**Robotic welding cell: product brief**

**Who needs it and why**
- Repair workshops of public rail and bus operators weld brackets and frames in small batches. Skilled welders are scarce.
- They buy by tender. Each figure below is checked at acceptance, and wearing parts must be standard types that can be reordered freely.

**What it is**
- A MIG welding cell: six-axis arm with torch and seam sensor, power source, and two-axis positioner with a clamping fixture.
- Controller cabinet and safety fence are supplied separately.

**Arm and welding**
- Payload 6 kg. Reach at least 1.8 m, from the arm's upright axis to the wrist centre.
- Repeats within ±0.1 mm.
- Tool flange to ISO 9409-1-40-4-M6.
- 500 A at 60% duty, 1.2 mm wire.

**Work**
- Up to 500 kg, on square base plates of 300 to 650 mm a side, 12 to 30 mm thick.
- Clamped by hand, without compressed air.
- Tips at least 90° either way and turns a full circle, so that seams can be welded flat. Half a turn about either axis takes at most 5 s.

**Site**
- Floor space 4.0 × 2.5 m, including the swinging work but not the arm's sweep or the leads to the controller.
- At most 2.4 t without work. Moved in sections by a truck with 120 × 50 mm forks.
- Old workshop floors, up to 10 mm out of level.
- 380 V, three-phase.
- Grinding dust and spatter: motors, gear units and plugs to IP54.
- No axis may drop when power fails.

**Business**
- 150 cells a year.
- A mid-priced product: cost matters, but not ahead of service life.

# The design

**What the brief asks of the structure**

The heavy case is the positioner, not the arm. 500 kg hangs at the end of whatever turns it, in any attitude. The arm carries only 6 kg, but at full stretch and with little bending.

**Placing work and arm on one floor**

1. **An L-shaped positioner arm, held at one end.** A cradle between two columns would bend less. But the fixture's handles swing to within 610 mm of the robot's axis, and the robot frame's feet reach out to 282 mm. The 328 mm between them won't take a second column like the first, which is 410 mm deep. Moving the work out would cost reach.

2. **Tilt axis 1,160 mm above the floor.** The fixture's corner lies 823 mm from the table's axis and 413 mm from the tilt axis, so it swings on √(823² + 413²) = 921 mm. It clears the platform's tread by 41 mm.

3. **The arm on a 1,170 mm pedestal.** Its shoulder is then 1,715 mm up, 555 mm above the tilt axis, and the torch comes down on flat seams. Standing on the frame itself, the shoulder would be 423 mm below that axis and the arm would reach up and over the work. The power source shares the robot's frame to save floor.

**Holding 500 kg out on one side**

4. **A slewing ring carries the L arm.** Table, gearhead, fixture and work are about 910 kg at 0.97 m, and the long leg about 150 kg at 0.6 m: 9.5 kN m. On the ring's 700 mm ball circle that is a couple of 14 kN. On a gearhead with a 280 mm pilot it would be at least 34 kN.

5. **Tilt drive.** About 630 kg of arm and fixture at 0.41 m, and 500 kg of work at 0.09 m, ask (258 + 45) × 9.81 = 3.0 kN m. The drive is rated at 4.4 kN m. Its 35 N m motor, through 41:1 and 134/24, has 8.0 kN m before losses. A jack screw sets the pinion into mesh, since backlash shows at the jaws.

6. **Table drive.** A 159:1 gearhead with the same motor is rated at 4.4 kN m. That would hold 500 kg about 0.9 m off centre, further than the jaws can place it.

7. **Seats are machined after welding.** A loose machined plate bolted to a welded box takes the box's shape. So thick pads are welded on, the weldment is stress relieved, and the pads are milled flat to 0.1 mm. On the ring seat's 670 mm circle, 4M/(πD²) gives 27 N/mm, or 6.4 MPa in a 6 mm fillet.

8. **The L arm's knee has a diaphragm.** The short leg's inner wall runs on to the back plate, so the bending load doesn't gather in the chords' inside corners. I estimate 116 MPa there in S235, to be checked with strain gauges. Half a turn reverses it, so weld fatigue at a range of 232 MPa must be worked out before release.

**Gripping plates, and keeping weld current out of bearings**

9. **Four jaws on hand-turned screws.** Each jaw's V takes a corner of the plate. With 295 mm of travel outward and 41 mm inward from a 330 mm plate, they take about 272 to 747 mm. Tr20 × 4 screws hold their place without air. Straps hold the work when it faces down.

10. **One return path.** Laminate pads and bushes insulate the jaws. Current leaves by a clamp on the work, a copper slip ring and a twin brush rated 2 × 300 A. At 60% duty, 500 A is 387 A r.m.s., or 4.1 A/mm² in 95 mm² cable.

**Getting the torch cable through the wrist**

11. **A hollow forearm and wrist.** An outside cable needs a loop that can catch on work and jaws. Here the 22 mm cable runs inside and leaves through a 25 mm bore. The J5 and J6 motors sit 288 and 224 mm behind the wrist axis and drive by belts, which leaves the middle free.

12. **The seam sensor's lead stays outside.** It hangs in a 950 mm service loop. This limits J6 to −160° to +280°, and the controller must keep the sensor away from the fork at large J5 angles. This loop can catch on the work too: a way to draw it in must still be worked out.

**What each arm axis must hold**

Link masses are estimates; the tool's centre is taken 0.35 m from the wrist axis.

| Axis | Needed | Rated |
|---|---|---|
| J1 | no gravity torque; its reducer's bearings take about 0.9 kN m of overturning | 820 N m |
| J2 | 75 kg m × 9.81 = 740 N m | 900 N m |
| J3 | 22 kg m × 9.81 = 220 N m | 410 N m |
| J4 | (6 × 0.35 + 4 × 0.06) × 9.81 = 23 N m | 65 N m |
| J5 | the same 23 N m | 26 N m |
| J6 | 6 × 0.1 × 9.81 = 6 N m | 20 N m |

13. **Reducers.** J1 to J3 have cycloidal units, which stand the shocks of stopping. J4 to J6 have strain wave units, which are light and nearly free of backlash; those of J4 and J6 are hollow.

14. **Links.** Upper arm, elbow, forearm and wrist are A356-T6. The upper arm's slimmest section is about 116 × 57 mm with 8 mm walls, roughly 57 cm³: J2's 2.5 kN m peak gives 44 MPa. The turret is ductile iron and the base cast iron, since their weight doesn't load J2.

**Making 150 a year**

- **Arm links:** sand cast with cores, then milled. Die-casting tools would be spread over too few parts. Castings need draft and machining stock.
- **Frames, pedestal, column, L arm:** sawn tube and laser-cut plate, welded. Fork slots are 135 × 62 mm, clear of the cross tubes.
- **Pedestal top and slide beds:** machined loose, levelled on an epoxy bed and screwed down.
- **Shafts and gears:** turned and hobbed; the small gears are case-hardened.
- **Bought:** motors, reducers, slewing ring, guides, bearings, belts, seals, torch neck with its tip holder and nozzle parts, feeder, sensor, power source and cooler.

**Assembly and service**

1. Weld and machine the positioner; weld the frames and pedestal.
2. Level both frames on their studs, weld the tie beam between them, then anchor them.
3. Mount column, drum guard and ring. Put the tilt drive in through the column's door and set its mesh, then add L arm and fixture.
4. Build the arm upward from its base. Fit the wrist's gears before its belts and covers.
5. Pull in the harness, fill with grease, fit torch and hoses, and set each axis to zero with a pin gauge.

The two wrist belts are reached under screwed covers; J4's is checked from behind a push-in cap. The arm's connector plate draws out 120 mm on its leads to change the encoder cell.

**Check against the brief**

- Payload 6 kg: to be tested. By weight alone J5, the tightest axis, needs 23 of its 26 N m, but the torch cable's stiffness adds to this.
- Reach 1.8 m: met, 150 + 760 + √(1,080² + 200²) = 2,008 mm.
- Repeatability ±0.1 mm: to be tested.
- ISO flange: met, four M6 on a 40 mm circle, 50 mm pilot and 25 mm bore.
- 500 A, 60% duty, 1.2 mm wire: current and wire met by the ratings of neck, source and brush; heating at 60% duty to be tested.
- 500 kg of work: torque met; strength at the knee to be tested, and its weld fatigue to be worked out. The L arm sags by an estimated 2.2 mm, which the seam sensor must follow. A stiffer arm would be heavier.
- Plates 300 to 650 mm, 12 to 30 mm thick: met, 272 to 747 mm and 10 to 35 mm.
- Hand clamping: met, by handwheels and strap screws, with 6 kN a strap.
- Tipping and turning: met, ±180° and ±360°. Half a turn takes 3.6 s in tilt and 2.6 s at the table, plus run-up. Tilt has 1.4 s for that, which asks 1,130 × 0.92² × 0.87/1.4 = 0.6 kN m for the masses; its peak of 11 kN m leaves 8.
- Floor space: met, about 3.5 × 2.2 m.
- Mass 2.4 t: about 2.0 t estimated; to be weighed.
- Truck forks: met by the slots, 135 × 62 mm. Moving in sections: missed once the tie beam is welded to both frames; its lugs must be bolted instead.
- Floor 10 mm out: met, the feet let the frame down by 13 mm and up by more.
- 380 V: met by source and cooler; the cabinet feeds the motors.
- IP54: to be tested on motors, gear units and plugs. The cable ways of turret and forearm are open and don't have it.
- No drop: all eight motors have brakes, but their holding torque isn't given. Tilt needs the most, 3,000 / (41 × 134/24) = 13 N m at the motor; each brake must be ordered for its load.
- Standard wearing parts: met for belts, bearings, seals and contact tips; missed for the copper slip ring, which is made to our own drawing. Tip holder and nozzle parts come from the neck maker's catalogue, since a holder to our own drawing could be had only from us; their drawn sizes are to be checked against it before ordering. Whether they can be reordered freely isn't shown: other makers' parts that fit must be found. Before release an ordinary 95 mm² welding cable must replace slip ring and brush, once its room is worked out and its life in bending tested. The cable must fold back on itself: coiled round the steel gearhead, it would upset the pulsed arc. This change isn't in the model yet: it still has the slip ring and brush.
- Service life: not worked out; gear units, belts and cables still need it.
- Price: not costed; parts and labour must be priced before release.

design.py (build123d, millimetres) builds the pieces and their assembly, and ends with product, the parts list, where each made piece names the folder of its shop programs. Its other words: bodies: what moves as one, the first standing still; joins: how the copies of a body hold; joints: a tree, each at 0 in the pose drawn; stops: copies that meet at the end of a range; couples: gears, screws, belts and cables; cables: drawn only; order: each copy with the way it comes from, and how far; show: about six seconds of the product at work; stands: false if it is held, hung or bolted down; mounted: what a wall, door or bench holds; yearly: how many are made in a year; spec: the ratings, loads, sizes and flows of such a product; drives: what moves each axis; tools: tool points with their payload; tolerances: datums, sizes and fits that matter, by piece. Part 1 of 7:

FILE: design.py
"""Robotic welding cell: six-axis hollow-wrist arm on a pedestal, torch and seam sensor, power source, and a two-axis L positioner with a four-jaw fixture."""

import functools
import math
from bisect import bisect
from collections import namedtuple
from itertools import accumulate

from build123d import *


# ---- Axes of the arm
MOUNT_Z = 1170  # top of the pedestal
J2_X, J2_Z = 150, 545
UPPER_LEN = 760
J4_Z = 200
FORE_LEN = 1080
FLANGE_X = 134
POSE = dict(J1=-123, J2=31, J3=-36, J4=83, J5=69, J6=56)  # from upright, forearm level
LIMITS = dict(J1=(-165, 165), J2=(-80, 135), J3=(-81, 155), J4=(-180, 180), J5=(-130, 130), J6=(-160, 280))  # J6: soft limits, 220 each way from where the sensor's conduit hangs unwound

BASE = Pos(0, 0, MOUNT_Z) * Rot(0, 0, 90)
TURRET = BASE * Rot(0, 0, POSE["J1"])
UPPER = TURRET * Pos(J2_X, 0, J2_Z) * Rot(0, POSE["J2"], 0)
ELBOW = UPPER * Pos(0, 0, UPPER_LEN) * Rot(0, -POSE["J3"], 0)
FORE = ELBOW * Pos(0, 0, J4_Z) * Rot(POSE["J4"], 0, 0)
WRIST = FORE * Pos(FORE_LEN, 0, 0) * Rot(0, POSE["J5"], 0)
TOOL = WRIST * Rot(POSE["J6"], 0, 0)

# ---- Shop sizes
STOCK = 3  # machining stock on castings
SKIM, PILOT_H = 1.5, 2  # what is faced off a plate, and the height of a pilot left on it
ROOF = math.tan(math.radians(1.1))
FIT = 0.04  # a pilot's play on its diameter
PRESS = 0.03
WELDMENT_FIT = 0.15  # a pilot's play on the positioner's large milled plates
SEAT = 0.012  # a bearing's outer ring is this tight (N7)
SLIP = 0.02  # or has this play (H7), where the bearing comes in on its shaft
LEAD_IN, EDGE_BREAK = 0.5, 0.5
PORT_THREAD = 12
PITCH = {3: 0.5, 4: 0.7, 5: 0.8, 6: 1, 8: 1.25, 10: 1.5, 12: 1.75, 16: 2, 20: 2.5}
CLEAR = {3: 3.4, 4: 4.5, 5: 5.5, 6: 6.6, 8: 9, 10: 11, 12: 13.5, 16: 18, 20: 22}  # ISO 273

# ---- Bought drives, to catalogue sizes
Motor = namedtuple("Motor", "frame length flange pilot pilot_h circle m shaft shaft_len key")
M180 = Motor(180, 270, 20, 114.3, 3, 200, 12, 35, 79, 10)
M130 = Motor(130, 215, 13, 110, 5, 145, 8, 22, 55, 6)
M100 = Motor(100, 175, 11, 95, 3, 115, 8, 19, 45, 6)
M60 = Motor(60, 130, 8, 50, 3, 70, 5, 14, 30, 5)
M40 = Motor(40, 112, 5, 30, 2.5, 46, 4, 8, 25, 0)
# Depths count from the output face: the case begins at gap, its flange runs from flange_at to seat
Reducer = namedtuple("Reducer", "flange pilot length gap flange_at seat out case_circle case_n case_m out_circle out_n out_m bore pin")
RV100C = Reducer(250, 205, 84, 6, 40, 62, 180, 228, 12, 10, 140, 8, 12, 96, 8)
RV100N = Reducer(208, 179, 80, 5, 28, 50, 150, 194, 12, 8, 116, 12, 10, 41, 8)
RV42N = Reducer(159, 133, 65, 5, 24, 42, 112, 146, 12, 6, 84, 8, 10, 36, 8)
RV160N = Reducer(238, 202, 150, 5, 40, 62, 160, 220, 12, 10, 92, 8, 12, 58, 8)
RV500N = Reducer(325, 280, 150, 5, 45, 75, 250, 304, 16, 12, 200, 8, 16, 58, 12)
SW40 = Reducer(172, 146, 60, 5, 16, 34, 136, 159, 8, 5, 122, 8, 6, 56, 6)
SW25 = Reducer(110, 90, 32, 3, 8, 16, 72, 100, 8, 4, 60, 6, 4, 36, 4)
SW20 = Reducer(90, 70, 27, 5, 21, 27, 58, 81, 8, 4, 36, 6, 5, 12, 4)
GEARBOXES = (RV160N, RV500N)  # sealed, with their own motor face
DOWEL_L = {4: 10, 6: 16, 8: 20, 12: 30}  # half of each stands in either piece
DIAMOND_PLAY, DIAMOND_LAND, DIAMOND_WAIST = 0.03, 1 / 6, 0.7  # a diamond pin's head: its play, and its lands and its width as shares of the diameter; its hole may lie 0.09 nearer or further
DIAMOND_PRESS = 0.025  # its shank is ground this much over size, to 0.005 either way, so that it is tight in any H7 hole
ZERO_PIN, ZERO_DEPTH = 4, 5  # at an axis' zero a pin gauge enters a hole in each of its two links
SHAFT_THREAD, DRAW_WALL = 16, 36  # M6 in the shaft ends of J1 to J3, and what a draw screw passes of its input gear
SEAL_WASHER = (6.7, 10, 1)  # an M6 bonded seal under each draw screw keeps the reducer's grease from the motor
INPUT_GAP = 2  # the input gears of J2 and J3 end so far short of their motors' pilots
SHAFT_FLAT = 3.5  # on the 8 mm pulley shafts
CORD, CORD_SEAT = 2, 1.6  # O-rings at the pilots, and the depth of their seats
FACE_RINGS = dict(J1=115, J2=70, J3=60)  # O-rings on the output faces, inside their screws
BELT_PITCH, BELT_W, PITCH_LINE, GROOVE, GROOVE_DEPTH, TOOTH_TIP = 5, 9, 0.57, 3.175, 2.18, 0.48  # HTD 5M
Plug = namedtuple("Plug", "insert screws")  # lengths of a heavy duty connector's insert and screw pattern
PLUG_10B, PLUG_24B = Plug(64, 83), Plug(111, 130)

# ---- Base; x points away from the connector box
FOOT, FOOT_T, FOOT_BOLTS, FOOT_DOWELS = 370, 23, 320, [(170, 132), (170, -132)]
LIFTING_HOLES, RELIEF = [(u, v) for u in (-128, 128) for v in (-165, 165)], 7
BASE_R, BASE_TOP, PANEL_T = 166, 216, 4.76
GASKET, GASKET_SET, EARTH_AT = 2.5, 2, (78, 42)  # as cut and as squeezed
BOX_X, BOX_TOP = -280, 186
BOX_OUTLINE = [(-112, 12, 22), (112, 12, 22), (146, BOX_TOP, 22), (-146, BOX_TOP, 22)]
BOX_MOUTH = [(-99, 28, 20), (99, 28, 20), (127, BOX_TOP - 16, 20), (-127, BOX_TOP - 16, 20)]
BOX_SCREWS = [(-100, 24), (0, 20), (100, 24), (128, 172), (0, 178), (-128, 172)]
PLUGS, LAMP_AT, GLAND_AT, GAS_AT = [(PLUG_24B, (-75, 100)), (PLUG_10B, (0, 118))], (104, 150), (85, 95), (46, 106)
BOARD_AT, BOARD_W, BOARD_H, BOARD_HOLES, BOARD_PLUGS = (0, 58), 100, 36, (90, 26), (36, 44)
CELL_X, CELL_PEGS = 12, [(-2.75, -6), (-49.2, 6)]  # Keystone 2460 holder, from its plus lead
J1_OUT_Z, J1_UNDER_Z = 154, 122  # the deck that carries the J1 reducer
J1_CASE_Z = J1_OUT_Z + RV100C.seat
DRAIN_Z, DRAIN_R, DRAIN_MOUTH = 138, 50, BASE_R + 3  # under the J1 reducer, out through the +y wall
PIPE_D, PIPE_BORE, PIPE_CIRCLE, PIPE_TOP = 75, 69, 94, 322
TUBE_WAYS = [(-20, -12, 9), (-24, 2, 6), (-8, 22, 9), (10, 22, 6), (0, -14, 20), (20, -8, 8), (18, 8, 7)]  # place and size of each lead in J1
PASSAGE, GRIP_X, GRIP_T = [(-95, 32, 8), (95, 32, 8), (95, 128, 8), (-95, 128, 8)], -173, 15  # from the connector box to the room under the deck
GRIP_WAYS = [(72, 92), (22, 92), (50, 92), (2, 92), (66, 58), (-46, 92), (-70, 92)]  # the leads' last fixed place, 0.7 m of lead before the turret's
J1_ZERO, J1_ZERO_PIN = (208, 160), 6  # radius and angle
STOP_R, STOP_LUG = 203, (176, 224, 200, 28)  # the lug under the turret: from and to radius, its underside and its width
STOP_BOSS, STOP_PIN, BUFFER = (140, 196), (30, 80), (63, 22)  # the lug meets the pin's buffer 2 degrees past the range, and squeezes it by up to 8

# ---- Turret
DECK_Z, DISC_R, DRUM_R, DRUM_TOP, MOTOR_DECK = 222, 225, 182, 320, 312
DISC_HOLES = [(0, 208), (-180, 104), (-180, -104), (0, -208)]  # for the transport lock
J2_R, J2_FACE, SEAM = 116, -88, 2
NECK_ROWS = [(232, 10, 200, -84, 152, (2.4, 3), 0), (325, 42, 206, -82, 136, (2.4, 3), 0), (430, 38, 240, -82, 108, (2.4, 3.5), 0), (530, 28, 272, -82, 80, (2.4, 3.5), 0), (J2_Z + J2_R + 6, 28, 272, -82, 76, (2.4, 3.5), 0)]
NECK_ROOM = [(300, 62, 188, -68, 122, (2.4, 3), 0), (360, 54, 202, -69, 114, (2.4, 3), 0), (432, 54, 224, -69, 93, (2.4, 3.5), 0)]
J1_MODULE, J1_PINION, J1_WHEEL = 2, 24, 84
J1_MOTOR_X = -J1_MODULE * (J1_PINION + J1_WHEEL) / 2
J1_GEAR_Z, J1_BEARING_Z, J1_SEAL_Z, J1_BEARING = 252, 272, 288, (85, 110, 13)  # a 6817 bearing
J1_SHAFT_END, END_WASHER = MOTOR_DECK - M130.shaft_len, (6.6, 28, 2)  # the washer on the shaft's end sets the pinion's height, 4 above the cast floor
J2_OUT_Y, J2_MOTOR_Y, ARM_WALL = -116, -6, 20
J1_GREASE, J2_GREASE, J3_GREASE = [(-68, -80), (-108, 76)], [(0, -78), (78, 0)], [(0, 58), (0, -58)]  # J1: fill and vent; J2, J3: fill and drain
LIFTING_EYE, NECK_PLUG = (95, -122, 332), (209, -10, 340)
HOSE_SCREWS, HOSE_EYE, EYE_D = [(-62, -112), (-62, -146)], (40, -245), 45
SPOOL_X, SPOOL_Y, SPOOL_Z, SPOOL_SCREWS, SPOOL_FOOT, BRACKET_T = -125, 170, 480, [(-105, 108), (-55, 108)], (-100, 120), 7.94  # the foot's middle and width

# ---- Upper arm; z runs from J2 to J3
J3_R, J3_FACE, J3_OUT_Y, J3_MOTOR_Y = 88, -118, -140, -48
UPPER_ROWS = [(3 - J2_R, 96, 162, 3 - J2_R, J2_R - 3, 5), (15, 96, 162, -112, 112, 5), (105, 106, 172, -90, 90, 4.5), (200, 128, 188, -68, 68, 4), (330, 142, 200, -59, 59, 4), (480, 150, 207, -58, 58, 4),
              (620, 142, 207, -66, 66, 4), (745, 126, 194, -84, 84, 5), (UPPER_LEN + J3_R - 3, 126, 192, 3 - J3_R, J3_R - 3, 5)]
UPPER_ROOM = [(112, 118, 163, -76, 76, 4), (200, 137, 179, -59, 59, 4), (330, 150, 192, -51, 51, 4), (480, 158, 199, -50, 50, 4), (620, 150, 199, -57, 57, 4), (668, 146, 194, -61, 61, 4)]
BRIDGE_W, BRIDGE_Y, BRIDGE_Z = 108, -247, (272, 446)
TUNNEL_Y = -224
TIE_HOLES = [(x, z) for z in (134, 622) for x in (-16, 16)]  # for cable ties
GUIDE_X, GUIDE_D, GUIDE_WALL, GUIDE_Z, CLAMP_Z, CLAMP_SCREWS = -16, 38.1, 1.5, (205, 515), (296, 422), 52
CLIP_Z = (212, 355, 498)

# ---- Elbow; x runs along the forearm
J4_R, J4_FACE = 90, 208
ELBOW_ROWS = [(-66, -56, 50, -92, 6, 3, 0), (-20, -68, 82, -97, 14, 3.5, 0), (50, -70, 148, -97, 30, 3.5, 0), (115, -64, 192, -94, 52, 3.5, 0), (200, -56, 198, -92, 70, 3.5, 0), (290, -44, 180, -84, 62, 3.5, 0)]
ELBOW_ROOM = [(40, -58, 122, -80, 18, 3.5, 0), (115, -54, 172, -81, 42, 3.5, 0), (200, -47, 178, -81, 60, 3.5, 0), (278, -36, 168, -74, 53, 3.5, 0)]
J4_TEETH, J4_CENTRES, J4_ANGLE, J4_MOTOR_X, J4_BELT_X = (44, 28), 129.4, -35, 190, 166  # a 440-5M belt
J4_MOTOR_Y, J4_MOTOR_Z = J4_CENTRES * math.cos(math.radians(J4_ANGLE)), J4_Z + J4_CENTRES * math.sin(math.radians(J4_ANGLE))
LOBE_ROWS = [(0, 66, 200, 136, 196, 6), (70, 68, 196, 138, 195, 6), (158, 70, 180, 140, 193, 6)]
J4_PLATE_SCREWS, J4_SLIDE = (32, 82), (6, 2)  # the motor slides so far in to take the belt, and out to tension it
J4_WAY, J4_CAP_X = 56, 143  # the pulley's bore runs right through: the belt is held open and checked from behind, and a cap closes it
J4_GUARD, J4_GUARD_X, GUARD_COLLAR = (44, 40), 146, (80, 4)  # outside and bore, rear end, and collar of the tube that shields the cables
HATCH_Y, HATCH_AT, HATCH_W, HATCH_INLET, HATCH_NOTCH = -100, (112, 180), 188, (-46, 19), 21
JUNCTION_AT, JUNCTION_SCREWS = (-52, -46), [(-62, -34), (-42, -58)]
HATCH_SCREWS = [(a * u, b * v) for u, v in ((18, 80), (80, 18)) for a in (1, -1) for b in (1, -1)]
ELBOW_TOP, BRACKET_SCREWS = 296, [(20, 28), (90, 28), (90, -28), (20, -28)]
FEEDER_X, FEEDER_L, FEEDER_W, FEEDER_H = -115, 220, 170, 175
FEEDER_INLETS = [(-50, 165), (-55, 215), (-20, 250), (30, J4_Z), (-18, 145), (6, 145)]  # current, control, gas, wire, water in and out
CONDUIT_AT = (180, 30)  # the conduit's clamp; its bracket ends short of J4's zero hole
HARNESS_Z, REAR_WAY = 135, 44

# ---- Forearm tube and fork; x runs from J3
FORE_X0, FORE_X1, TUBE_R, TUBE_BORE = 228, 258, 42, 68
FORK_X, FORK_R, FORK_PILOT, FORK_CIRCLE = 716, 64, 80, 112
FORK_SCREWS = [(FORK_CIRCLE / 2 * math.cos(math.radians(a)), FORK_CIRCLE / 2 * math.sin(math.radians(a))) for a in (65, 90, 115, -65, -90, -115)]
DUCT_Y, DUCT_X, DUCT_L, DUCT_W = 50, 495, 390, 68
DUCT_SCREWS = [(u, v) for u in (-165, -55, 55, 165) for v in (-26, 26)]
GAP_Y, LEG_Y, LEG_R, FORK_TOP, POCKET_Y, CROTCH_X = 52, 74.5, 51, 84, 62, 892
FORK_OUTLINE = [(738, -LEG_R, 46), (FORE_LEN + LEG_R, -LEG_R, LEG_R - 1), (FORE_LEN + LEG_R, LEG_R, LEG_R - 1), (1012, LEG_R, 120), (896, FORK_TOP + 2, 40), (738, FORK_TOP + 2, 14)]
POCKET_OUTLINE = [(750, 4, 12), (FORE_LEN, -30, 12), (FORE_LEN, 20, 12), (893, 72, 12), (750, 72, 12)]
COVER_SCREWS = [(790, -44), (895, -44), (1005, -44), (975, 55), (850, 79), (785, 79)]
COVER_DEPTH = 15  # of the side covers' cast floor, which clears the pulleys by 2
LID_X, LID_SCREWS = 818, [(u, v) for u in (-54, 0, 56) for v in (-64, 64)]
CONDUIT_D = 22  # the sensor's conduit, of corrugated polyurethane
CLIP_BAND, CLIP_WALL, CLIP_TAB, CLIP_REACH, CLIP_ANGLE = 9, 2, 1.2, 19, -15  # its clip, under the lid's last screw
CLIP_EYE = (0, CLIP_REACH, CONDUIT_D / 2 + CLIP_WALL)
WRIST_MOTOR_Z, WRIST_TEETH, WRIST_BELT_Y, PLATE_SCREWS = 38, 24, 80, (62, 40)
J5_MOTOR_X, J6_MOTOR_X = (FORE_LEN - math.sqrt(((belt - WRIST_TEETH * BELT_PITCH) / 2) ** 2 - WRIST_MOTOR_Z ** 2) for belt in (700, 575))

# ---- Wrist body; x runs from J5 to the flange
EAR_R, EAR_Y, J6_FACE, THROAT = 47, 50.5, 104, (-26, 17, 58)
WRIST_ROWS = [(-EAR_R, -EAR_R, EAR_R, -54, 54, 6), (12, -EAR_R, EAR_R, -54, 54, 6), (50, -46, 46, -50, 50, 3.4), (76, -51, 51, -50, 50, 2.2), (98, -62, 62, -57, 57, 2), (J6_FACE + 2 * STOCK, -63, 63, -58, 58, 2)]
J6_PINION, J6_WHEEL, MITRE_TEETH, J6_GEAR_X = 20, 44, 20, 74  # module 1
JOURNAL, MITRE_BORE, MITRE_BACK, J6_GEAR_BORE = 4.004, 6, 21, SW25.bore - 1 - PRESS
MITRE_SEAT, MITRE_FLAT, MITRE_SCREW = (MITRE_BORE - 0.02) / 2, 2.5, MITRE_BACK - 5  # each mitre gear's set screw bears on a flat
PINION_Y, PINION_BEARINGS, CROSS_BEARINGS = (J6_PINION + J6_WHEEL) / 2, (28, 63), (55, 64)
SPACER_X, PINION_BORE = 57, 16 + SLIP  # the screw that locks the pinion shaft's bearings, whose outer rings slide in by hand
FLEXSPLINE, GENERATOR, J5_COVER_PILOT = 51, (18, 24), 56  # outside of J5's cup, depths of its wave generator, and the recess in its back
J5_WALL, J5_BEARING_Y, J5_SEAT_D, DRIVER_BORE = 13, 67, 10, 47  # J5's output screws are driven from the throat, through the far ear
MITRE_SHIM, J5_FLOAT = 0.3, 1  # the shim sets the mesh; the support bearing is free to slide on its sleeve
J6_GUARD, J6_GUARD_X, J6_COLLAR, J6_SEAL = 28, 60, (48, 3), (28, 38, 7)  # the tube that shields the torch cable: its outside, rear end, collar and seal

# ---- Torch; x runs on from the flange
ISO_CIRCLE, ISO_BORE, ISO_PILOT, ISO_STEP = 40, 25, 50, 3  # ISO 9409-1-40-4-M6
FLANGE_WALL, INSULATOR_SEAT = 6, FLANGE_X + 6  # under the screw heads
HOLDER_D, HOLDER_X, HOLDER_CIRCLE, HOLDER_FLAT, HOLDER_SEAT = 92, (152, 228), 76, 43, 191
MOUNT_END, NECK_D, NECK_CORNER, NECK_BEND, NECK_R, NECK_END = 335, 19.05, 700, 37, 80, 122
NECK_FROM, NOZZLE_END, NUT_X, COLLAR_X = MOUNT_END - 35, 58, MOUNT_END - 20, MOUNT_END - 8
SOCKET_X, PLUG_X, SLEEVE_D, CORE_D, NECK_BORE = HOLDER_X[1] + 20, NECK_FROM - 15, 17.2, 15, 7  # inside the neck: insulating sleeve, conductor and gas way
WATER_D, WATER_Y, WATER_TURN = 2.5, 5.5, (16, 22)  # two ways in the conductor, joined so far behind its tip
NUT_THREAD, HOLDER_THREAD, HOLDER_SHANK, HOLDER_PLAIN, MOUNT_FLAT = (36, 1.5), (10, 1), 12, 3, 23.5
NOZZLE_THREAD, NOZZLE_SEAT, LINER_THREAD = (14, 1), (2, 12), (20, 1)  # the insulating liner screws on the tip holder, and the nozzle on the liner
GAS_Z, GAS_HOLES, DIFFUSER_END, DIFFUSER_HOLES = 15.5, 6, 22, 12  # 2 mm holes: 20 l/min leaves the holder at 18 m/s, and the diffuser along the nozzle at 9 m/s
SENSOR_TILT, SENSOR_ARM, SENSOR_AT, SENSOR_T = 9, 290, 196, 25

# ---- Floor frames and pedestal
TUBE_H, TUBE_W, TUBE_WALL, FRAME_Z = 146.05, 76.2, 4.8, 192
THIN, WALL_T, MID_T, THICK = 4.76, 9.53, 12.7, 19.05  # stock plate
FRAME_X, FRAME_Y, FRAME_CROSS = 205, (-1250, 200), (162, 0, -680, -1212)  # the cross tubes stand clear of the fork slots
FRAME_FEET, FORK_SLOTS, SLOT_W, SLOT_H = (100, -510), (-300, 400), 135, 62
PEDESTAL, SLEEVE_W, SLEEVE_L, SLEEVE_Z = 350, 101.6, 260, 540
PLATFORM_X, PLATFORM_W, PLATFORM_CROSS, PLATFORM_FEET = (1430, 2980), 750, (1468, 2370, 2942), (1480, 2880)
SHELF_Z, SHELF_OUT, STUD_AT = 50, 66, 39
TIE_FROM, TIE_TO, TIE_Z = (1335, -215), (300, -1010), 70
WELD_CABLE, WELD_BARREL = 19, 19  # 95 mm2, for 500 A at 60% duty
TIE_L = round(math.dist(TIE_FROM, TIE_TO)) + 60
SOURCE_X, SOURCE_Y, SOURCE_W, SOURCE_L, COOLER_H, SOURCE_H = 55, -890, 330, 530, 255, 465

# ---- Positioner
AXIS_Y, AXIS_Z, TABLE_X, TABLE_Y = -90, 1160, 1446, 272
DISC_D, DISC_CIRCLE = 810, 756
ARM_X, ARM_H, ARM_NEAR, ARM_BACK, ARM_END = (2300, 2390), 540, -150, 590, 1200
FACED_T, RIM_T = THICK - SKIM, THICK - PILOT_H  # a thick plate once faced, and round a pilot
FLANGE_SEAT_T, GEARHEAD_SEAT_T = WALL_T - PILOT_H, WALL_T - SKIM  # the pads welded on the L arm, once faced
RING_SEAT_STOCK, RING_PILOT_H, SLIDE_SINK = 25.4, 5, 2  # the pad welded on the column: its plate, its pilot, and the depth of the gearbox slide's seat in its back
SEAT_WELD, SEAT_FLAT = 6, 0.1  # the leg of the pads' fillet welds, and the flatness of their faces
TILT_X = ARM_X[1] + THICK + FLANGE_SEAT_T
SLEW_H, SLEW_STEP, SLEW_BORE, SLEW_BALLS, SLEW_CIRCLE, SLEW_SCREWS = 80, 10, 590, 700, 630, 24  # the slewing ring that carries the L arm
TILT_MODULE, TILT_PINION, TILT_WHEEL, TILT_TEETH_W, PINION_W = 6, 24, 134, 50, 53
TILT_SET = 0.65  # the gearbox is jacked so far into the mesh, until 0.07 of backlash is left at the ring's highest teeth
TILT_CENTRES = TILT_MODULE * (TILT_PINION + TILT_WHEEL) / 2 - TILT_SET
COLUMN_X, COLUMN_W, COLUMN_D, COLUMN_TOP = TILT_X + SLEW_H + RIM_T, 600, 410, 1560
PAD_X, PAD_BOLTS = 2370, [(u, v) for u in (-262, 275) for v in (-340, 0, 340)]
TABLE_OUT_Y, TABLE_PILOT = TABLE_Y + FACED_T + RIM_T - PILOT_H, 240
ARM_FRONT = TABLE_OUT_Y + RV500N.seat + GEARHEAD_SEAT_T
OCTAGON, OCTAGON_FLAT, RIM_W, RIM_H = 685, 456, 101.6, 50.8  # half widths, and the tube
BED_R, BED_W, RAIL_V, RAIL_SCREWS, GUIDE_H = 130, 180, 68, range(180, 601, 60), 30
JAW_R, JAW_TRAVEL, BLOCK_R, BLOCK_L, BLOCK_H, SCREW_Z, LEAD = 245, 295, 640, 44.45, 50.8, 16, 4
RUNNER_R, CARRIAGE_L, JAW_STOP = (225, 305), 149, (172, 18)  # two runners a rail take the jaw's tipping moment
CHEEK_V, CHEEK_H, BAR_R = 31, 106, 290
BED_Z, BED_END_W = MID_T, 112  # each bed is screwed on a pad at the rim and a packer on the faceplate
JAW_L, JAW_W, JAW_T, JAW_PAD_T, JAW_SINK = 108, 88.9, 22.225, 6.35, 13.5
WORK_SIDE = 330
CARRIAGE_TOP = GUIDE_H + MID_T - SKIM
JAW_SEAT_Z = BED_Z + FACED_T + CARRIAGE_TOP + CHEEK_H + MID_T
JAW_Z = JAW_SEAT_Z + JAW_PAD_T + JAW_T - WALL_T  # the step on which the work lies
STRAP_R, STRAP_W, STRAP_SCREW, STRAP_HEEL = (197, 305), 38, 248, 292  # a strap on each jaw presses the work on its seat, with 6 kN at 30 N m


# ---- Lofted bodies
def section(x, y0, y1, z0, z1, n, mid, slope, side):
    """The outline across X at x: y0 to y1 wide at height mid, z0 to z1 high. n: 2 an ellipse, 3 full, 6 nearly square; (above, below) if they differ. Both halves lean in from mid by slope, the draft."""
    y, half, edges = (y0 + y1) / 2, (y1 - y0) / 2, []
    for high, power in zip((z1 - mid, z0 - mid), n if isinstance(n, tuple) else (n, n)):
        if abs(high) < 1e-6:
            edges.append(Edge.make_line((x, y1, mid), (x, y0, mid)))
            continue
        lean = min(slope * abs(high), 0.6 * half)
        turns = [k * math.pi / 400 for k in range(401)]
        rise = [abs(math.sin(t)) ** (2 / power) if 0 < k < 400 else 0 for k, t in enumerate(turns)]
        fine = [Vector(x, y + (half - lean * r) * math.copysign(abs(math.cos(t)) ** (2 / power), math.cos(t)), mid + high * r) for t, r in zip(turns, rise)]
        run = [0, *accumulate((b - a).length for a, b in zip(fine, fine[1:]))]
        spots = [(bisect(run, s := run[-1] * k / 12) - 1, s) for k in range(1, 12)]
        points = [fine[0], *(fine[i] + (fine[i + 1] - fine[i]) * ((s - run[i]) / (run[i + 1] - run[i])) for i, s in spots), fine[-1]]
        ways = [Vector(0, -lean, way * high).normalized() * (run[-1] / 12) for way in (1, -1)]
        edges.append(Edge.make_spline(points, ways, parameters=list(range(13)), scale=False))
    return Wire([edges[side < 0], Edge.make_line((x, y0, mid), (x, y1, mid))] if side else edges)


def rounded(s, depth, how):
    """Rows that close the end s over depth: a "dome", a barrel about "y" or "z" (which narrows at its tip, for draft), or "flat" with an edge of that radius."""
    x, y0, y1, z0, z1, n, mid = s
    y, out = (y0 + y1) / 2, []
    for f in (0.12, 0.2, 0.3, 0.4, 0.5, 0.6, 0.7, 0.8, 0.87, 0.93, 0.97, 0.99, 1):
        fy, fz = {"dome": (f, f), "y": (1, f), "z": (f, 1 - (1 - f) ** 4 * 1.3), "flat": (1, 1)}[how]
        edge = abs(depth) * (1 - f) * (how == "flat")
        out.append((x + depth * (1 - math.sqrt(1 - f * f)), y + (y0 - y) * fy + edge, y + (y1 - y) * fy - edge, mid + (z0 - mid) * fz + edge, mid + (z1 - mid) * fz - edge, n, mid))
    return out


def even(rows):
    """Rows at even steps, on curves that pass through the given ones and never overshoot them: a loft through uneven sections bulges."""
    flat = [(*r[:5], *(r[5] if isinstance(r[5], tuple) else (r[5], r[5])), r[6]) for r in rows]
    steps = [math.hypot(b[0] - a[0], max(abs(v - u) for u, v in zip(a[1:5], b[1:5]))) for a, b in zip(flat, flat[1:])]
    rates = [[(v - u) / h for u, v in zip(a, b)] for a, b, h in zip(flat, flat[1:], steps)]
    slopes = [rates[0], *([2 * p * q / (p + q) if p * q > 0 else 0 for p, q in zip(a, b)] for a, b in zip(rates, rates[1:])), rates[-1]]
    out, count = [], min(max(round(sum(steps) / 15), 20), 40)
    for i in range(count):
        s, k = i * sum(steps) / (count - 1), 0
        while k < len(steps) - 1 and s > steps[k]:
            s, k = s - steps[k], k + 1
        t, h = s / steps[k], steps[k]
        r = [(1 + 2 * t) * (1 - t) ** 2 * a + t * (1 - t) ** 2 * h * p + t * t * (3 - 2 * t) * b + t * t * (t - 1) * h * q for a, b, p, q in zip(flat[k], flat[k + 1], slopes[k], slopes[k + 1])]
        out.append((*r[:5], (r[5], r[6]), r[7]))
    return out


def laid(rows, wall, start, end, past):
    rows = [(*r[:5], r[5] if len(r) > 5 else 2.5, r[6] if len(r) > 6 else (r[3] + r[4]) / 2) for r in rows]
    if wall:
        slope = lambda k, i: (rows[min(k + 1, len(rows) - 1)][i] - rows[max(k - 1, 0)][i]) / (rows[min(k + 1, len(rows) - 1)][0] - rows[max(k - 1, 0)][0])
        rows = [(r[0], *(r[i] + wall * math.hypot(1, slope(k, i)) * (1 if i % 2 else -1) for i in range(1, 5)), *r[5:]) for k, r in enumerate(rows)]
    for way, how in ((1, start), (-1, end)):
        first, rest = (rows[0], rows[1:]) if way > 0 else (rows[-1], rows[-2::-1])
        first = (first[0] + way * (wall if how else -past * bool(wall)), *first[1:])
        rows = ((rounded(first, way * max(how[0] - wall, 1), how[1]) if how else [first]) + rest)[::way]
    return even(rows)


def body(rows, wall=0.0, start=None, end=None, side=0, past=1.0, draft=1.5, at=Plane.XY):
    """A smooth solid along X through rows (x, y0, y1, z0, z1, n, mid); n and mid may be left off; mid = z0 (a flat bottom) is for solid bodies with square or dome ends only.
    start, end: (depth, "dome", "y", "z" or "flat") closes that end inside the first or last x, round or with an edge radius, and the next row lies further in than depth; None cuts it square and leaves it open.
    With wall: the room inside, which runs past an open end. side: 1 or -1 gives only what lies above or below mid; a room then reaches 1 past it, so that a half shell is the one less the other. at: where X, Y and Z lie."""
    rows = [(*r[:6], r[6] - side * bool(wall)) for r in laid(rows, wall, start, end, past)]
    near = [(rows[max(k - 1, 0)], rows[min(k + 1, len(rows) - 1)]) for k in range(len(rows))]
    steep = [min(math.hypot(1, max(abs(b[1] - a[1]), abs(b[2] - a[2])) / (b[0] - a[0])), 4) for a, b in near]
    return Solid.make_loft([at * section(*r, math.tan(math.radians(draft)) * s, side) for r, s in zip(rows, steep)])


# ---- Places, patterns and features
def face(way, x=0, y=0, z=0):
    """A work plane at a point, whose normal points out of the piece. Its u and v run along x, y on a z face, x, z on a y face and y, z on an x face; v is reversed on "-z" and "+y", u on "-x"."""
    normal, u = {"+z": ((0, 0, 1), (1, 0, 0)), "-z": ((0, 0, -1), (1, 0, 0)), "-y": ((0, -1, 0), (1, 0, 0)), "+y": ((0, 1, 0), (1, 0, 0)), "+x": ((1, 0, 0), (0, 1, 0)), "-x": ((-1, 0, 0), (0, -1, 0))}[way]
    return Plane((x, y, z), u, normal)


def polar(r, angle):
    return r * math.cos(math.radians(angle)), r * math.sin(math.radians(angle))


def ring(d, count, first=0):
    return [polar(d / 2, first + 360 * k / count) for k in range(count)]


def corners(u, v, u0=0, v0=0):
    return [(u0 + a * u / 2, v0 + b * v / 2) for a, b in ((1, 1), (-1, 1), (-1, -1), (1, -1))]


def spun(profile, plane=Plane.XY):
    """A body of revolution about the plane's normal, from (radius, height) corners."""
    return Solid.revolve(Face(Wire.make_polygon([(r, 0, z) for r, z in profile])), 360, Axis.Z).moved(plane.location)


def rod(d, z0, z1, plane=Plane.XY, at=(0, 0)):
    return Solid.make_cylinder(d / 2, abs(z1 - z0), Plane(plane.from_local_coords((*at, min(z0, z1))), plane.x_dir, plane.z_dir))


def block(x0, x1, y0, y1, z0, z1):
    return Solid.make_box(x1 - x0, y1 - y0, z1 - z0, Plane((x0, y0, z0)))


def outline(points):
    """A face on XY through corners (u, v) or (u, v, radius)."""
    with BuildSketch() as sketch:
        Polygon(*[p[:2] for p in points], align=None)
        for p in points:
            if len(p) > 2 and p[2]:
                fillet(sketch.vertices().sort_by_distance((p[0], p[1], 0))[0], p[2])
    shape = sketch.face()
    return shape if shape.normal_at().Z > 0 else -shape


def rounded_box(u, v, r, u0=0, v0=0):
    return [(*p, r) for p in corners(u, v, u0, v0)]


def prism(points, z0, z1, plane=Plane.XY):
    return Solid.extrude(outline(points), (0, 0, z1 - z0)).moved(plane.offset(z0).location)


def inset(points, by):
    """The same corners, with every side moved inward."""
    turn = math.copysign(1, sum(a[0] * b[1] - b[0] * a[1] for a, b in zip(points, points[1:] + points[:1])))
    moved = []
    for a, p, b in zip(points[-1:] + points[:-1], points, points[1:] + points[:1]):
        s, t = Vector(p[0] - a[0], p[1] - a[1]).normalized(), Vector(b[0] - p[0], b[1] - p[1]).normalized()
        way = Vector(-s.Y - t.Y, s.X + t.X) * (turn * by / (1 + s.dot(t)))
        moved.append((p[0] + way.X, p[1] + way.Y, max(p[2] - by * math.copysign(1, turn * s.cross(t).Z), 1) if len(p) > 2 and p[2] else 0))
    return moved


def tapered(points, levels, plane=Plane.XY):
    """A drafted body: the outline at each (height, inset)."""
    return Solid.make_loft([outline(inset(points, by)).outer_wire().moved(plane.offset(z).location) for z, by in levels], ruled=True)


def union(*solids):
    return solids[0].fuse(*solids[1:]).clean()


def cut(solids):
    add(solids, mode=Mode.SUBTRACT)


def faced(plane, size, over=2 * STOCK):
    """Mills a flat: a disc of that diameter, or (u0, u1, v0, v1)."""
    cut(block(*size, 0, over).moved(plane.location) if isinstance(size, tuple) else rod(size, 0, over, plane))


def bored(plane, steps, over=2 * STOCK):
    """A stepped bore from (diameter, depth) rows; a third word, "fit", gives that step a lead-in."""
    profile, top = [(0, over)], 0
    for d, depth, *fit in steps:
        r = d / 2
        profile += [(r + LEAD_IN, -top if top else over), *([] if top else [(r + LEAD_IN, 0)]), (r, -top - LEAD_IN)] if fit else [(r, -top if top else over)]
        profile.append((r, -depth))
        top = depth
    cut(spun(profile + [(0, -top)], plane))


def spigot(plane, d, height, around, chamfered=True):
    """Mills a pilot that stands on the plane, and the shoulder round it."""
    top = height + 2 * STOCK
    edge = [(d / 2 - LEAD_IN, top), (d / 2 - LEAD_IN, height), (d / 2, height - LEAD_IN)] if chamfered else [(d / 2, top)]
    cut(spun([(d / 2, 0), (around / 2, 0), (around / 2, top), *edge], plane))


def drilled(plane, points, d, depth, over=0):
    """Through holes; depth is the wall that they pass."""
    cut([rod(d, over, -depth, plane, p) for p in points])


def gallery(plane, d, depth):
    """A blind drilled way for grease or gas, with the drill's point."""
    cut(spun([(0, 0), (d / 2, 0), (d / 2, -depth), (0, -depth - 0.3 * d)], plane))


def lead_in(plane, d):
    """Chamfers the mouth of a reamed bore."""
    cut(spun([(0, 0), (d / 2 + LEAD_IN, 0), (d / 2, -LEAD_IN), (0, -LEAD_IN)], plane))


def reamed(plane, points, d, depth):
    cut([rod(d, 0, -depth, plane, p) for p in points])


def pinned(plane, points, d, depth):
    """Blind reamed holes, with the drill's run-on under them."""
    core, end = d / 2 - 0.1, -depth - 1.5
    cut([spun([(0, 2), (d / 2, 2), (d / 2, end + 0.5), (core, end + 0.5), (core, end), (0, end - 0.6 * core)], plane.shift_origin(plane.from_local_coords((*p, 0)))) for p in points])


def spotfaced(plane, points, d, over):
    """Seats for screw heads, on the plane."""
    cut([rod(d, 0, over, plane, p) for p in points])


def tapped(plane, points, m, depth, through=False):
    """Threads at their major diameter; a blind one has two pitches of tap drill under it."""
    core, end = round(m - PITCH[m] + 0.01, 1) / 2, -depth - 2 * PITCH[m]
    profile = [(0, 0), (m / 2, 0), (m / 2, -depth)] + ([(0, -depth)] if through else [(core, -depth), (core, end), (0, end - 0.6 * core)])
    cut([spun(profile, plane.shift_origin(plane.from_local_coords((*p, 0)))) for p in points])


def port(plane, points, wall):
    """An M6 grease port."""
    cut([spun([(0, 0), (3, 0), (3, -PORT_THREAD), (2.5, -PORT_THREAD), (2.5, -wall), (0, -wall)], plane.shift_origin(plane.from_local_coords((*p, 0)))) for p in points])


def pocketed(plane, points, depth, over=2 * STOCK):
    cut(prism(points, -depth, over, plane))


def slotted(plane, points, wall):
    """An opening through a tube's wall."""
    cut(prism(points, -wall - 0.5, 0, plane))


def broken(plane):
    """Breaks the outer edge of the plate's face that lies in the plane."""
    top = max((f for f in faces().filter_by(plane) if plane.contains(f.center(), 1e-3)), key=lambda f: f.area)
    chamfer(top.outer_wire().edges(), EDGE_BREAK)


def flat_face(shape):
    """A face on XY, from corners, a diameter or a face."""
    return shape if isinstance(shape, Face) else outline(shape) if isinstance(shape, list) else Face(Wire.make_circle(shape / 2))


def plate(points, thickness):
    """A flat blank on XY."""
    with BuildSketch() as sketch:
        add(flat_face(points))
    extrude(sketch.sketch, thickness, dir=(0, 0, 1))


def window(points, at=(0, 0)):
    """An opening through a flat blank."""
    cut(Solid.extrude(flat_face(points), (0, 0, 61)).moved(Pos(*at, -1)))


def turned(profile):
    """Revolves (radius, z) corners about z."""
    with BuildSketch(Plane.XZ) as sketch:
        Polygon(*profile, align=None)
    revolve(sketch.sketch, Axis.Z)


def sawn(w, h, length, wall=0, mitre=0):
    """A length of bar or box tube along x, centred; w across y. Mitred ends lean in toward +y."""
    with BuildSketch(Plane.YZ) as sketch:
        RectangleRounded(w, h, 2 * wall) if wall else Rectangle(w, h)
        if wall:
            RectangleRounded(w - 2 * wall, h - 2 * wall, wall, mode=Mode.SUBTRACT)
    extrude(sketch.sketch, length / 2 + w * bool(mitre), both=True)
    if mitre:
        lean = w * math.tan(math.radians(mitre))
        add(prism([(-length / 2 - lean, -w), (length / 2 + lean, -w), (length / 2 - lean, w), (lean - length / 2, w)], -h, h), mode=Mode.INTERSECT)


def folded(path, width, thickness, radius):
    """A bent strip, centred on y. path: (x, z) corners of its underside, whose first leg runs along +x at z = 0."""
    ways = [Vector(b[0] - a[0], b[1] - a[1]).normalized() for a, b in zip(path, path[1:])]
    under, over = [], []
    for p, s, t in zip(path, ways[:1] + ways, ways + ways[-1:]):
        up, turn = Vector(-s.Y - t.Y, s.X + t.X) * (thickness / (1 + s.dot(t))), s.cross(t).Z
        under.append((*p, (radius + thickness * (turn > 0)) * (abs(turn) > 1e-6)))
        over.append((p[0] + up.X, p[1] + up.Y, (radius + thickness * (turn < 0)) * (abs(turn) > 1e-6)))
    add(prism(under + over[::-1], -width / 2, width / 2, face("-y")))

def gear_face(module, teeth, backlash):
    """A 20 degree involute wheel with a tooth on +x."""
    pitch = module * teeth / 2
    base, root, tip = pitch * math.cos(math.radians(20)), pitch - 1.25 * module, pitch + module
    involute = lambda r: math.tan(math.acos(min(base / r, 1))) - math.acos(min(base / r, 1))
    half = lambda r: math.degrees((math.pi * module / 2 - backlash) / (2 * pitch) + involute(pitch) - involute(r))
    low, foot, edges = max(base, root), 0.33 * module * (base > root), []  # foot: the width of the fillet that a hob leaves
    for k in range(teeth):
        at = lambda r, side, wider=0, k=k: Vector(*polar(r, 360 * k / teeth + side * (half(r) + math.degrees(wider / r))))
        flank = [(low, -1), ((low + tip) / 2, -1), (tip, -1)]
        edges += [Edge.make_three_point_arc(*(at(r, side * s) for r, s in flank)) for side in (1, -1)]
        edges += [Edge.make_line(at(tip, -1), at(tip, 1)), Edge.make_line(at(root, 1, foot), at(root, -1, foot, k + 1))]
        edges += [Edge.make_three_point_arc(at(root, s, foot), at(root + 0.145 * module, s, 0.38 * foot), at(low, s)) for s in (1, -1) if foot]
    return Face(Wire.combine(edges)[0])


def toothed(module, teeth, z0, z1):
    """Cuts spur teeth into a blank."""
    cut(rod(module * (teeth + 4), z0 - 0.01, z1 + 0.01) - Solid.extrude(gear_face(module, teeth, 0.06 * module), (0, 0, z1 - z0 + 2)).moved(Pos(0, 0, z0 - 1)))


def threaded(m, pitch, z0, z1):
    """An outside thread; it stays at its major diameter."""


def keyway(width, to, z0, z1):
    cut(block(0, to, -width / 2, width / 2, z0, z1))


def pulley_r(teeth):
    return teeth * BELT_PITCH / (2 * math.pi) - PITCH_LINE


def groove_corners(teeth):
    """Of the groove on +x: its centre, and on its +y side the centre of the tip radius."""
    r, reach = pulley_r(teeth), GROOVE / 2 + TOOTH_TIP
    centre, tip = r - GROOVE_DEPTH + GROOVE / 2, r - TOOTH_TIP
    return Vector(centre, 0), Vector(*polar(tip, math.degrees(math.acos((centre ** 2 + tip ** 2 - reach ** 2) / (2 * centre * tip)))))


def grooved(teeth, top, width):
    """HTD tooth grooves with rounded tips, down from the pulley's end."""
    centre, tip = groove_corners(teeth)
    outward, inward = tip.normalized(), (centre - tip).normalized()
    side = [tip + outward * 2, *(tip + way.normalized() * TOOTH_TIP for way in (outward, outward + inward, inward))]
    other = [Vector(p.X, -p.Y) for p in side]
    edges = [Edge.make_line(side[0], other[0]), Edge.make_three_point_arc(side[3], centre - Vector(GROOVE / 2, 0), other[3])]
    edges += [edge for s in (side, other) for edge in (Edge.make_line(*s[:2]), Edge.make_three_point_arc(*s[1:]))]
    groove = Solid.extrude(Face(Wire.combine(edges)[0]), (0, 0, width + 1)).moved(Pos(0, 0, top - width))
    cut([groove.rotate(Axis.Z, 360 * k / teeth) for k in range(teeth)])


def radial(r, z, angle=0):
    """The plane of a set screw on a hub."""
    return Plane((*polar(r, angle), z), (0, 0, 1), (*polar(1, angle), 0))


def flipped(points, side):
    """Points as the fork's cheek on that side has them; side 1 also serves for a "-z" face."""
    return [(p[0], -side * p[1], *p[2:]) for p in points]


def cheek(side, y, x=0, z=0):
    return face("+y" if side > 0 else "-y", x, side * y, z)


def case_holes(unit):
    return ring(unit.case_circle, unit.case_n, 180 / unit.case_n)


def out_holes(unit):
    return ring(unit.out_circle, unit.out_n, 180 / unit.out_n)


def out_pin(unit, way=1):
    """The dowel between two of the output's screws."""
    return [(way * unit.out_circle / 2, 0)]


def zero_hole(plane):
    pinned(plane, [(0, 0)], ZERO_PIN, ZERO_DEPTH)


def motor_holes(motor):
    return ring(motor.circle, 4, 45)


# Output faces of the reducers and seats of the motors, in the link that carries them
J1_OUT, J2_OUT, J3_OUT = face("-z", z=J1_OUT_Z), face("-y", J2_X, J2_OUT_Y, J2_Z), face("-y", y=J3_OUT_Y)
J4_OUT, J5_OUT, J6_OUT = face("+x", J4_FACE + SW40.seat, z=J4_Z), face("+y", FORE_LEN, SW20.flange_at - POCKET_Y), face("+x", J6_FACE + SW25.seat)
J1_SEAT, J2_SEAT, J3_SEAT = face("+z", J1_MOTOR_X, z=MOTOR_DECK), face("+y", J2_X, J2_MOTOR_Y, J2_Z), face("+y", y=J3_MOTOR_Y)
J4_SEAT = Plane((J4_MOTOR_X, J4_MOTOR_Y, J4_MOTOR_Z), (0, *polar(1, J4_ANGLE)), (1, 0, 0))
J4_BORE = J4_SEAT.shift_origin(J4_SEAT.from_local_coords((-J4_SLIDE[0] / 2, 0, 0)))
J5_PLATE, J6_PLATE = cheek(-1, POCKET_Y, J5_MOTOR_X, WRIST_MOTOR_Z), cheek(1, POCKET_Y, J6_MOTOR_X, WRIST_MOTOR_Z)
TILT_OUT, TABLE_OUT = face("-x", TILT_X, AXIS_Y, AXIS_Z), face("-y", TABLE_X, TABLE_OUT_Y, AXIS_Z)
TILT_DRIVE = face("-x", COLUMN_X - SLIDE_SINK + FACED_T - RV160N.flange_at, AXIS_Y, AXIS_Z - TILT_CENTRES)
# and in the link that they move
J2_HUB, J3_HUB, J4_HUB = face("-y", y=J2_OUT_Y), face("-y", 0, J3_OUT_Y, UPPER_LEN), face("+x", J4_FACE + SW40.seat)
J5_HUB = face("+y", y=SW20.flange_at - POCKET_Y)
BOX_FACE, HATCH = face("-x", BOX_X), face("-y", HATCH_AT[0], HATCH_Y, HATCH_AT[1])
DRAIN, EYE_SEAT = face("+y", 0, DRAIN_MOUTH, DRAIN_Z), Plane(LIFTING_EYE, (1, 0, 0), (0, -ROOF, 1))
WRIST_GREASE = [(face("+z", J6_GEAR_X + 5, z=54), 30), (face("-z", J6_GEAR_X + 5, z=-54), 30), (face("-x", -EAR_R, PINION_Y), 25)]  # fill and drain of the spur gears, fill of the mitre gears


# ---- Outer bodies of the castings, with their machining stock
ALONG_Z = Plane((0, 0, 0), (0, 0, 1), (0, 1, 0))  # rows: z, x0, x1, y0, y1
ALONG_ARM = Plane((0, 0, 0), (0, 0, 1), (1, 0, 0))  # rows: z, -y0, -y1, x0, x1
ALONG_X = Plane((0, 0, 0), (1, 0, 0), (0, 1, 0))  # rows: x, -z0, -z1, y0, y1
ALONG_Y = Plane((0, 0, 0), (0, 1, 0), (1, 0, 0))  # rows: y, z0, z1, x0, x1


def print_rod(d, z0, z1, plane):
    """A round core along the plane's normal; its ends are coned, so that its prints draw."""
    return spun([(0, z0 - d / 50), (d / 2, z0), (d / 2, z1), (0, z1 + d / 50)], plane)


def roof(plane, half):
    """What to take off a face that crosses the parting, so that its stock draws both ways along the plane's u."""
    low, reach = STOCK - 0.5, half + 6
    return prism([(-reach, low - 6 * ROOF), (0, low + half * ROOF), (reach, low - 6 * ROOF), (reach, 12), (-reach, 12)], -reach, reach, Plane(plane.origin, plane.x_dir, -plane.y_dir))


@functools.cache
def base_skin():
    foot = tapered(rounded_box(FOOT, FOOT, 22), [(-STOCK, 0), (FOOT_T + 2, 0.8)])
    drum = spun([(0, 0), (BASE_R + 14, 0), (BASE_R + 13, FOOT_T + 4), (BASE_R + 5, FOOT_T + 12), (BASE_R, BASE_TOP - 4), (BASE_R - 4, BASE_TOP), (BASE_R - 12, BASE_TOP), (BASE_R - 14, J1_OUT_Z + 10),
                 (BASE_R - 24, J1_OUT_Z), (104, J1_OUT_Z), (98, J1_OUT_Z + 4 + STOCK), (0, J1_OUT_Z + 4 + STOCK)])
    box = prism(BOX_OUTLINE, 0, -BOX_X - 60, face("+x", BOX_X)) - rod(2 * BASE_R - 14, 0, BASE_TOP)
    return union(foot, drum, box, tapered(rounded_box(80, 74, 12, 6 - STOP_R), [(BOX_TOP - 6, 0), (STOP_BOSS[1] + STOCK, 1)]))


@functools.cache
def base_cores():
    room = spun([(0, -40), (BASE_R - 10, -40), (BASE_R - 8, -STOCK), (BASE_R - 10, J1_OUT_Z - 28), (BASE_R - 20, J1_OUT_Z - 16), (104, J1_OUT_Z - 16), (92, J1_UNDER_Z - STOCK), (35, J1_UNDER_Z - STOCK), (34, J1_OUT_Z + 40), (0, J1_OUT_Z + 40)])
    box = prism(BOX_MOUTH, -20, 96, face("+x", BOX_X)) + prism(PASSAGE, 90, 150, face("+x", BOX_X))
    rib = tapered(rounded_box(36, 110, 8, 0, 125), [(J1_UNDER_Z + 2, 2), (J1_OUT_Z, 0)])  # round the drain
    boss = prism(rounded_box(84, 70, 22, 10 - STOP_R), STOP_BOSS[0], BOX_TOP)
    return [union(room - rib, box.cut(rod(2 * BASE_R - 4, 136, BASE_TOP), boss)), *[spun([(0, -18), (13, -18), (14, -STOCK), (12.5, RELIEF), (0, RELIEF)], face("+z", *p)) for p in LIFTING_HOLES]]


@functools.cache
def turret_skin():
    drum = spun([(0, J1_CASE_Z - STOCK), (146, J1_CASE_Z - STOCK), (152, DECK_Z), (DISC_R - 3, DECK_Z + 2), (DISC_R, DECK_Z + 5), (DISC_R, DECK_Z + 13), (DISC_R - 3, DECK_Z + 16), (DRUM_R + 10, DECK_Z + 20),
                 (DRUM_R, DECK_Z + 28), (DRUM_R - 4, DRUM_TOP - 12), (DRUM_R - 17, DRUM_TOP), (0, DRUM_TOP)]) - roof(Plane((0, 0, MOTOR_DECK), (0, 1, 0), (0, 0, 1)), DRUM_R)
    barrel = spun([(0, -10), (J2_R + 2, -10), (J2_R, -J2_FACE + STOCK), (0, -J2_FACE + STOCK)], face("-y", J2_X, 0, J2_Z))
    near, far, under, width = STOP_LUG
    lug = tapered([(near - 6, DECK_Z + 8), (near, under, 4), (far, under, 4), (far, DECK_Z + 8)], [(-width / 2, 0.5), (0, 0), (width / 2, 0.5)], face("-y"))
    pad = prism([(-30, -20, 8), (30, -20, 8), (33, 60), (-33, 60)], -26, 0, EYE_SEAT)
    return union(drum, body(NECK_ROWS, end=(J2_R + 6, "dome"), at=ALONG_Z), barrel, lug, pad)


@functools.cache
def turret_cores():
    gears = spun([(0, 176), (99, 180), (99, 246.5), (142, 248), (152, 256), (152, 280), (144, J1_SEAL_Z), (70, J1_SEAL_Z), (66, J1_BEARING_Z), (49, J1_BEARING_Z), (49, J1_SEAL_Z - STOCK), (40, J1_SEAL_Z - STOCK), (40, 340), (0, 342)])
    gears += spun([(0, -40), (34, -40), (34, -16), (M130.pilot / 2 - STOCK, -10), (M130.pilot / 2 - STOCK, 30), (0, 32)], J1_SEAT)
    neck = body(NECK_ROOM, start=(20, "flat"), end=(20, "flat"), at=ALONG_Z) + print_rod(70, -90, 0, face("-x", 0, 0, 385))
    shoulder = spun([(0, -130), (89, -130), (92, -105), (92, -J2_MOTOR_Y - STOCK), (23, -J2_MOTOR_Y - STOCK), (23, 36), (86, 36), (86, 69), (101, 69), (101, 95), (99, 125), (0, 125)], face("-y", J2_X, 0, J2_Z))
    return [gears, neck, shoulder]


@functools.cache
def upper_skin():
    def boss(r, y, z):
        return spun([(0, 2 * STOCK), (r, 2 * STOCK), (r, -36), (r - 16, -50), (0, -50)], face("+y", 0, y, z)) - roof(face("+y", 0, y, z), r)
    limb = body(UPPER_ROWS, start=(J2_R - 3, "y"), end=(J3_R - 3, "y"), at=ALONG_ARM)
    side = [(-164, BRIDGE_Z[0], 8), (BRIDGE_Y - STOCK, BRIDGE_Z[0], 8), (BRIDGE_Y - STOCK, BRIDGE_Z[1], 8), (-168, BRIDGE_Z[1], 8)]
    bridge = tapered(side, [(-BRIDGE_W / 2, 5), (5 - BRIDGE_W / 2, 1.3), (0, 0), (BRIDGE_W / 2 - 5, 1.3), (BRIDGE_W / 2, 5)], face("+x"))
    return union(limb, boss(J2_R, J2_FACE - SEAM, 0), boss(J3_R, J3_FACE - SEAM, UPPER_LEN), bridge)


@functools.cache
def upper_cores():
    def scoop(hub, r, reach, tip):
        with BuildSketch() as sketch:
            Circle(r)
            with Locations((0, reach)):
                Circle(tip)
            lean = math.degrees(math.asin((r - tip) / abs(reach))) * math.copysign(1, reach)
            (a, b), (c, d) = polar(r, lean), polar(tip, lean)
            add(outline([(a, b), (c, d + reach), (-c, d + reach), (-a, b)]))
        return Solid.extrude(sketch.face(), (0, 0, 75)).moved(hub.offset(ARM_WALL + STOCK).location)
    room = union(body(UPPER_ROOM, start=(12, "flat"), end=(12, "flat"), at=ALONG_ARM), scoop(J2_HUB, 73, 130, 28), scoop(J3_HUB, 58, -135, 30))
    tunnel = prism(rounded_box(84, 28, 10, 0, TUNNEL_Y), BRIDGE_Z[0] - 30, BRIDGE_Z[1] + 30)
    return [room, tunnel, print_rod(RV100N.out - 2 * STOCK, -60, -2 * STOCK, J2_HUB), print_rod(RV42N.out - 2 * STOCK, -55, -2 * STOCK, J3_HUB)]


@functools.cache
def elbow_skin():
    shell = body(ELBOW_ROWS, start=(30, "dome"), end=(45, "dome"), at=ALONG_Z)
    hub = spun([(0, -10), (J3_R - 6, -10), (J3_R + 2, -2), (J3_R + 3, 0), (J3_R, -J3_FACE + STOCK), (0, -J3_FACE + STOCK)], face("-y"))
    barrel = spun([(0, 80), (J4_R - 28, 85), (J4_R, 135), (J4_R, J4_FACE + 2 * STOCK), (0, J4_FACE + 2 * STOCK)], face("+x", 0, 0, J4_Z)) - roof(face("+x", J4_FACE, 0, J4_Z), J4_R)
    lobe = body([(-12, *LOBE_ROWS[0][1:])] + LOBE_ROWS[1:], end=(12, "flat"), draft=0, at=ALONG_Y)
    pad = tapered(rounded_box(HATCH_W, HATCH_W, 48, *HATCH_AT), [(0, -2.7), (-HATCH_Y + STOCK, 0)], face("-y"))
    top = tapered(rounded_box(110, 50, 8, 55, ELBOW_TOP + STOCK - 25), [(-42, 1.2), (0, 0), (42, 1.2)], face("-y"))
    return union(shell, hub, barrel, lobe, pad, top)


@functools.cache
def elbow_cores():
    room = body(ELBOW_ROOM, start=(20, "flat"), end=(40, "dome"), at=ALONG_Z) - rod(2 * J3_R + 6, -200, 200, face("-y"))
    axis, (u, v) = face("+x", 0, 0, J4_Z), polar(J4_CENTRES, J4_ANGLE)
    belt = Solid.extrude(outline([(0, -42), (J4_CENTRES + 29, -29, 27), (J4_CENTRES + 29, 29, 27), (0, 42)]), (0, 0, 28)).moved(axis.offset(J4_BELT_X - 14).location * Rot(0, 0, J4_ANGLE))
    ways = [print_rod(SW40.pilot - 2 * STOCK, 150, 245, axis), print_rod(REAR_WAY, -90, 0, axis), print_rod(REAR_WAY, -95, 0, face("+x", 0, 0, HARNESS_Z)), spun([(0, -40), (62, -40), (62, 3), (61, 35), (0, 35)], HATCH)]
    hub = spun([(0, -60), (71, -60), (73, -30), (73, -J3_MOTOR_Y - STOCK), (21, -J3_MOTOR_Y - STOCK), (21, 75), (63, 75), (63, 101), (77, 101), (77, 125), (76, 150), (0, 150)], face("-y"))
    return [union(room, belt, *ways), hub]
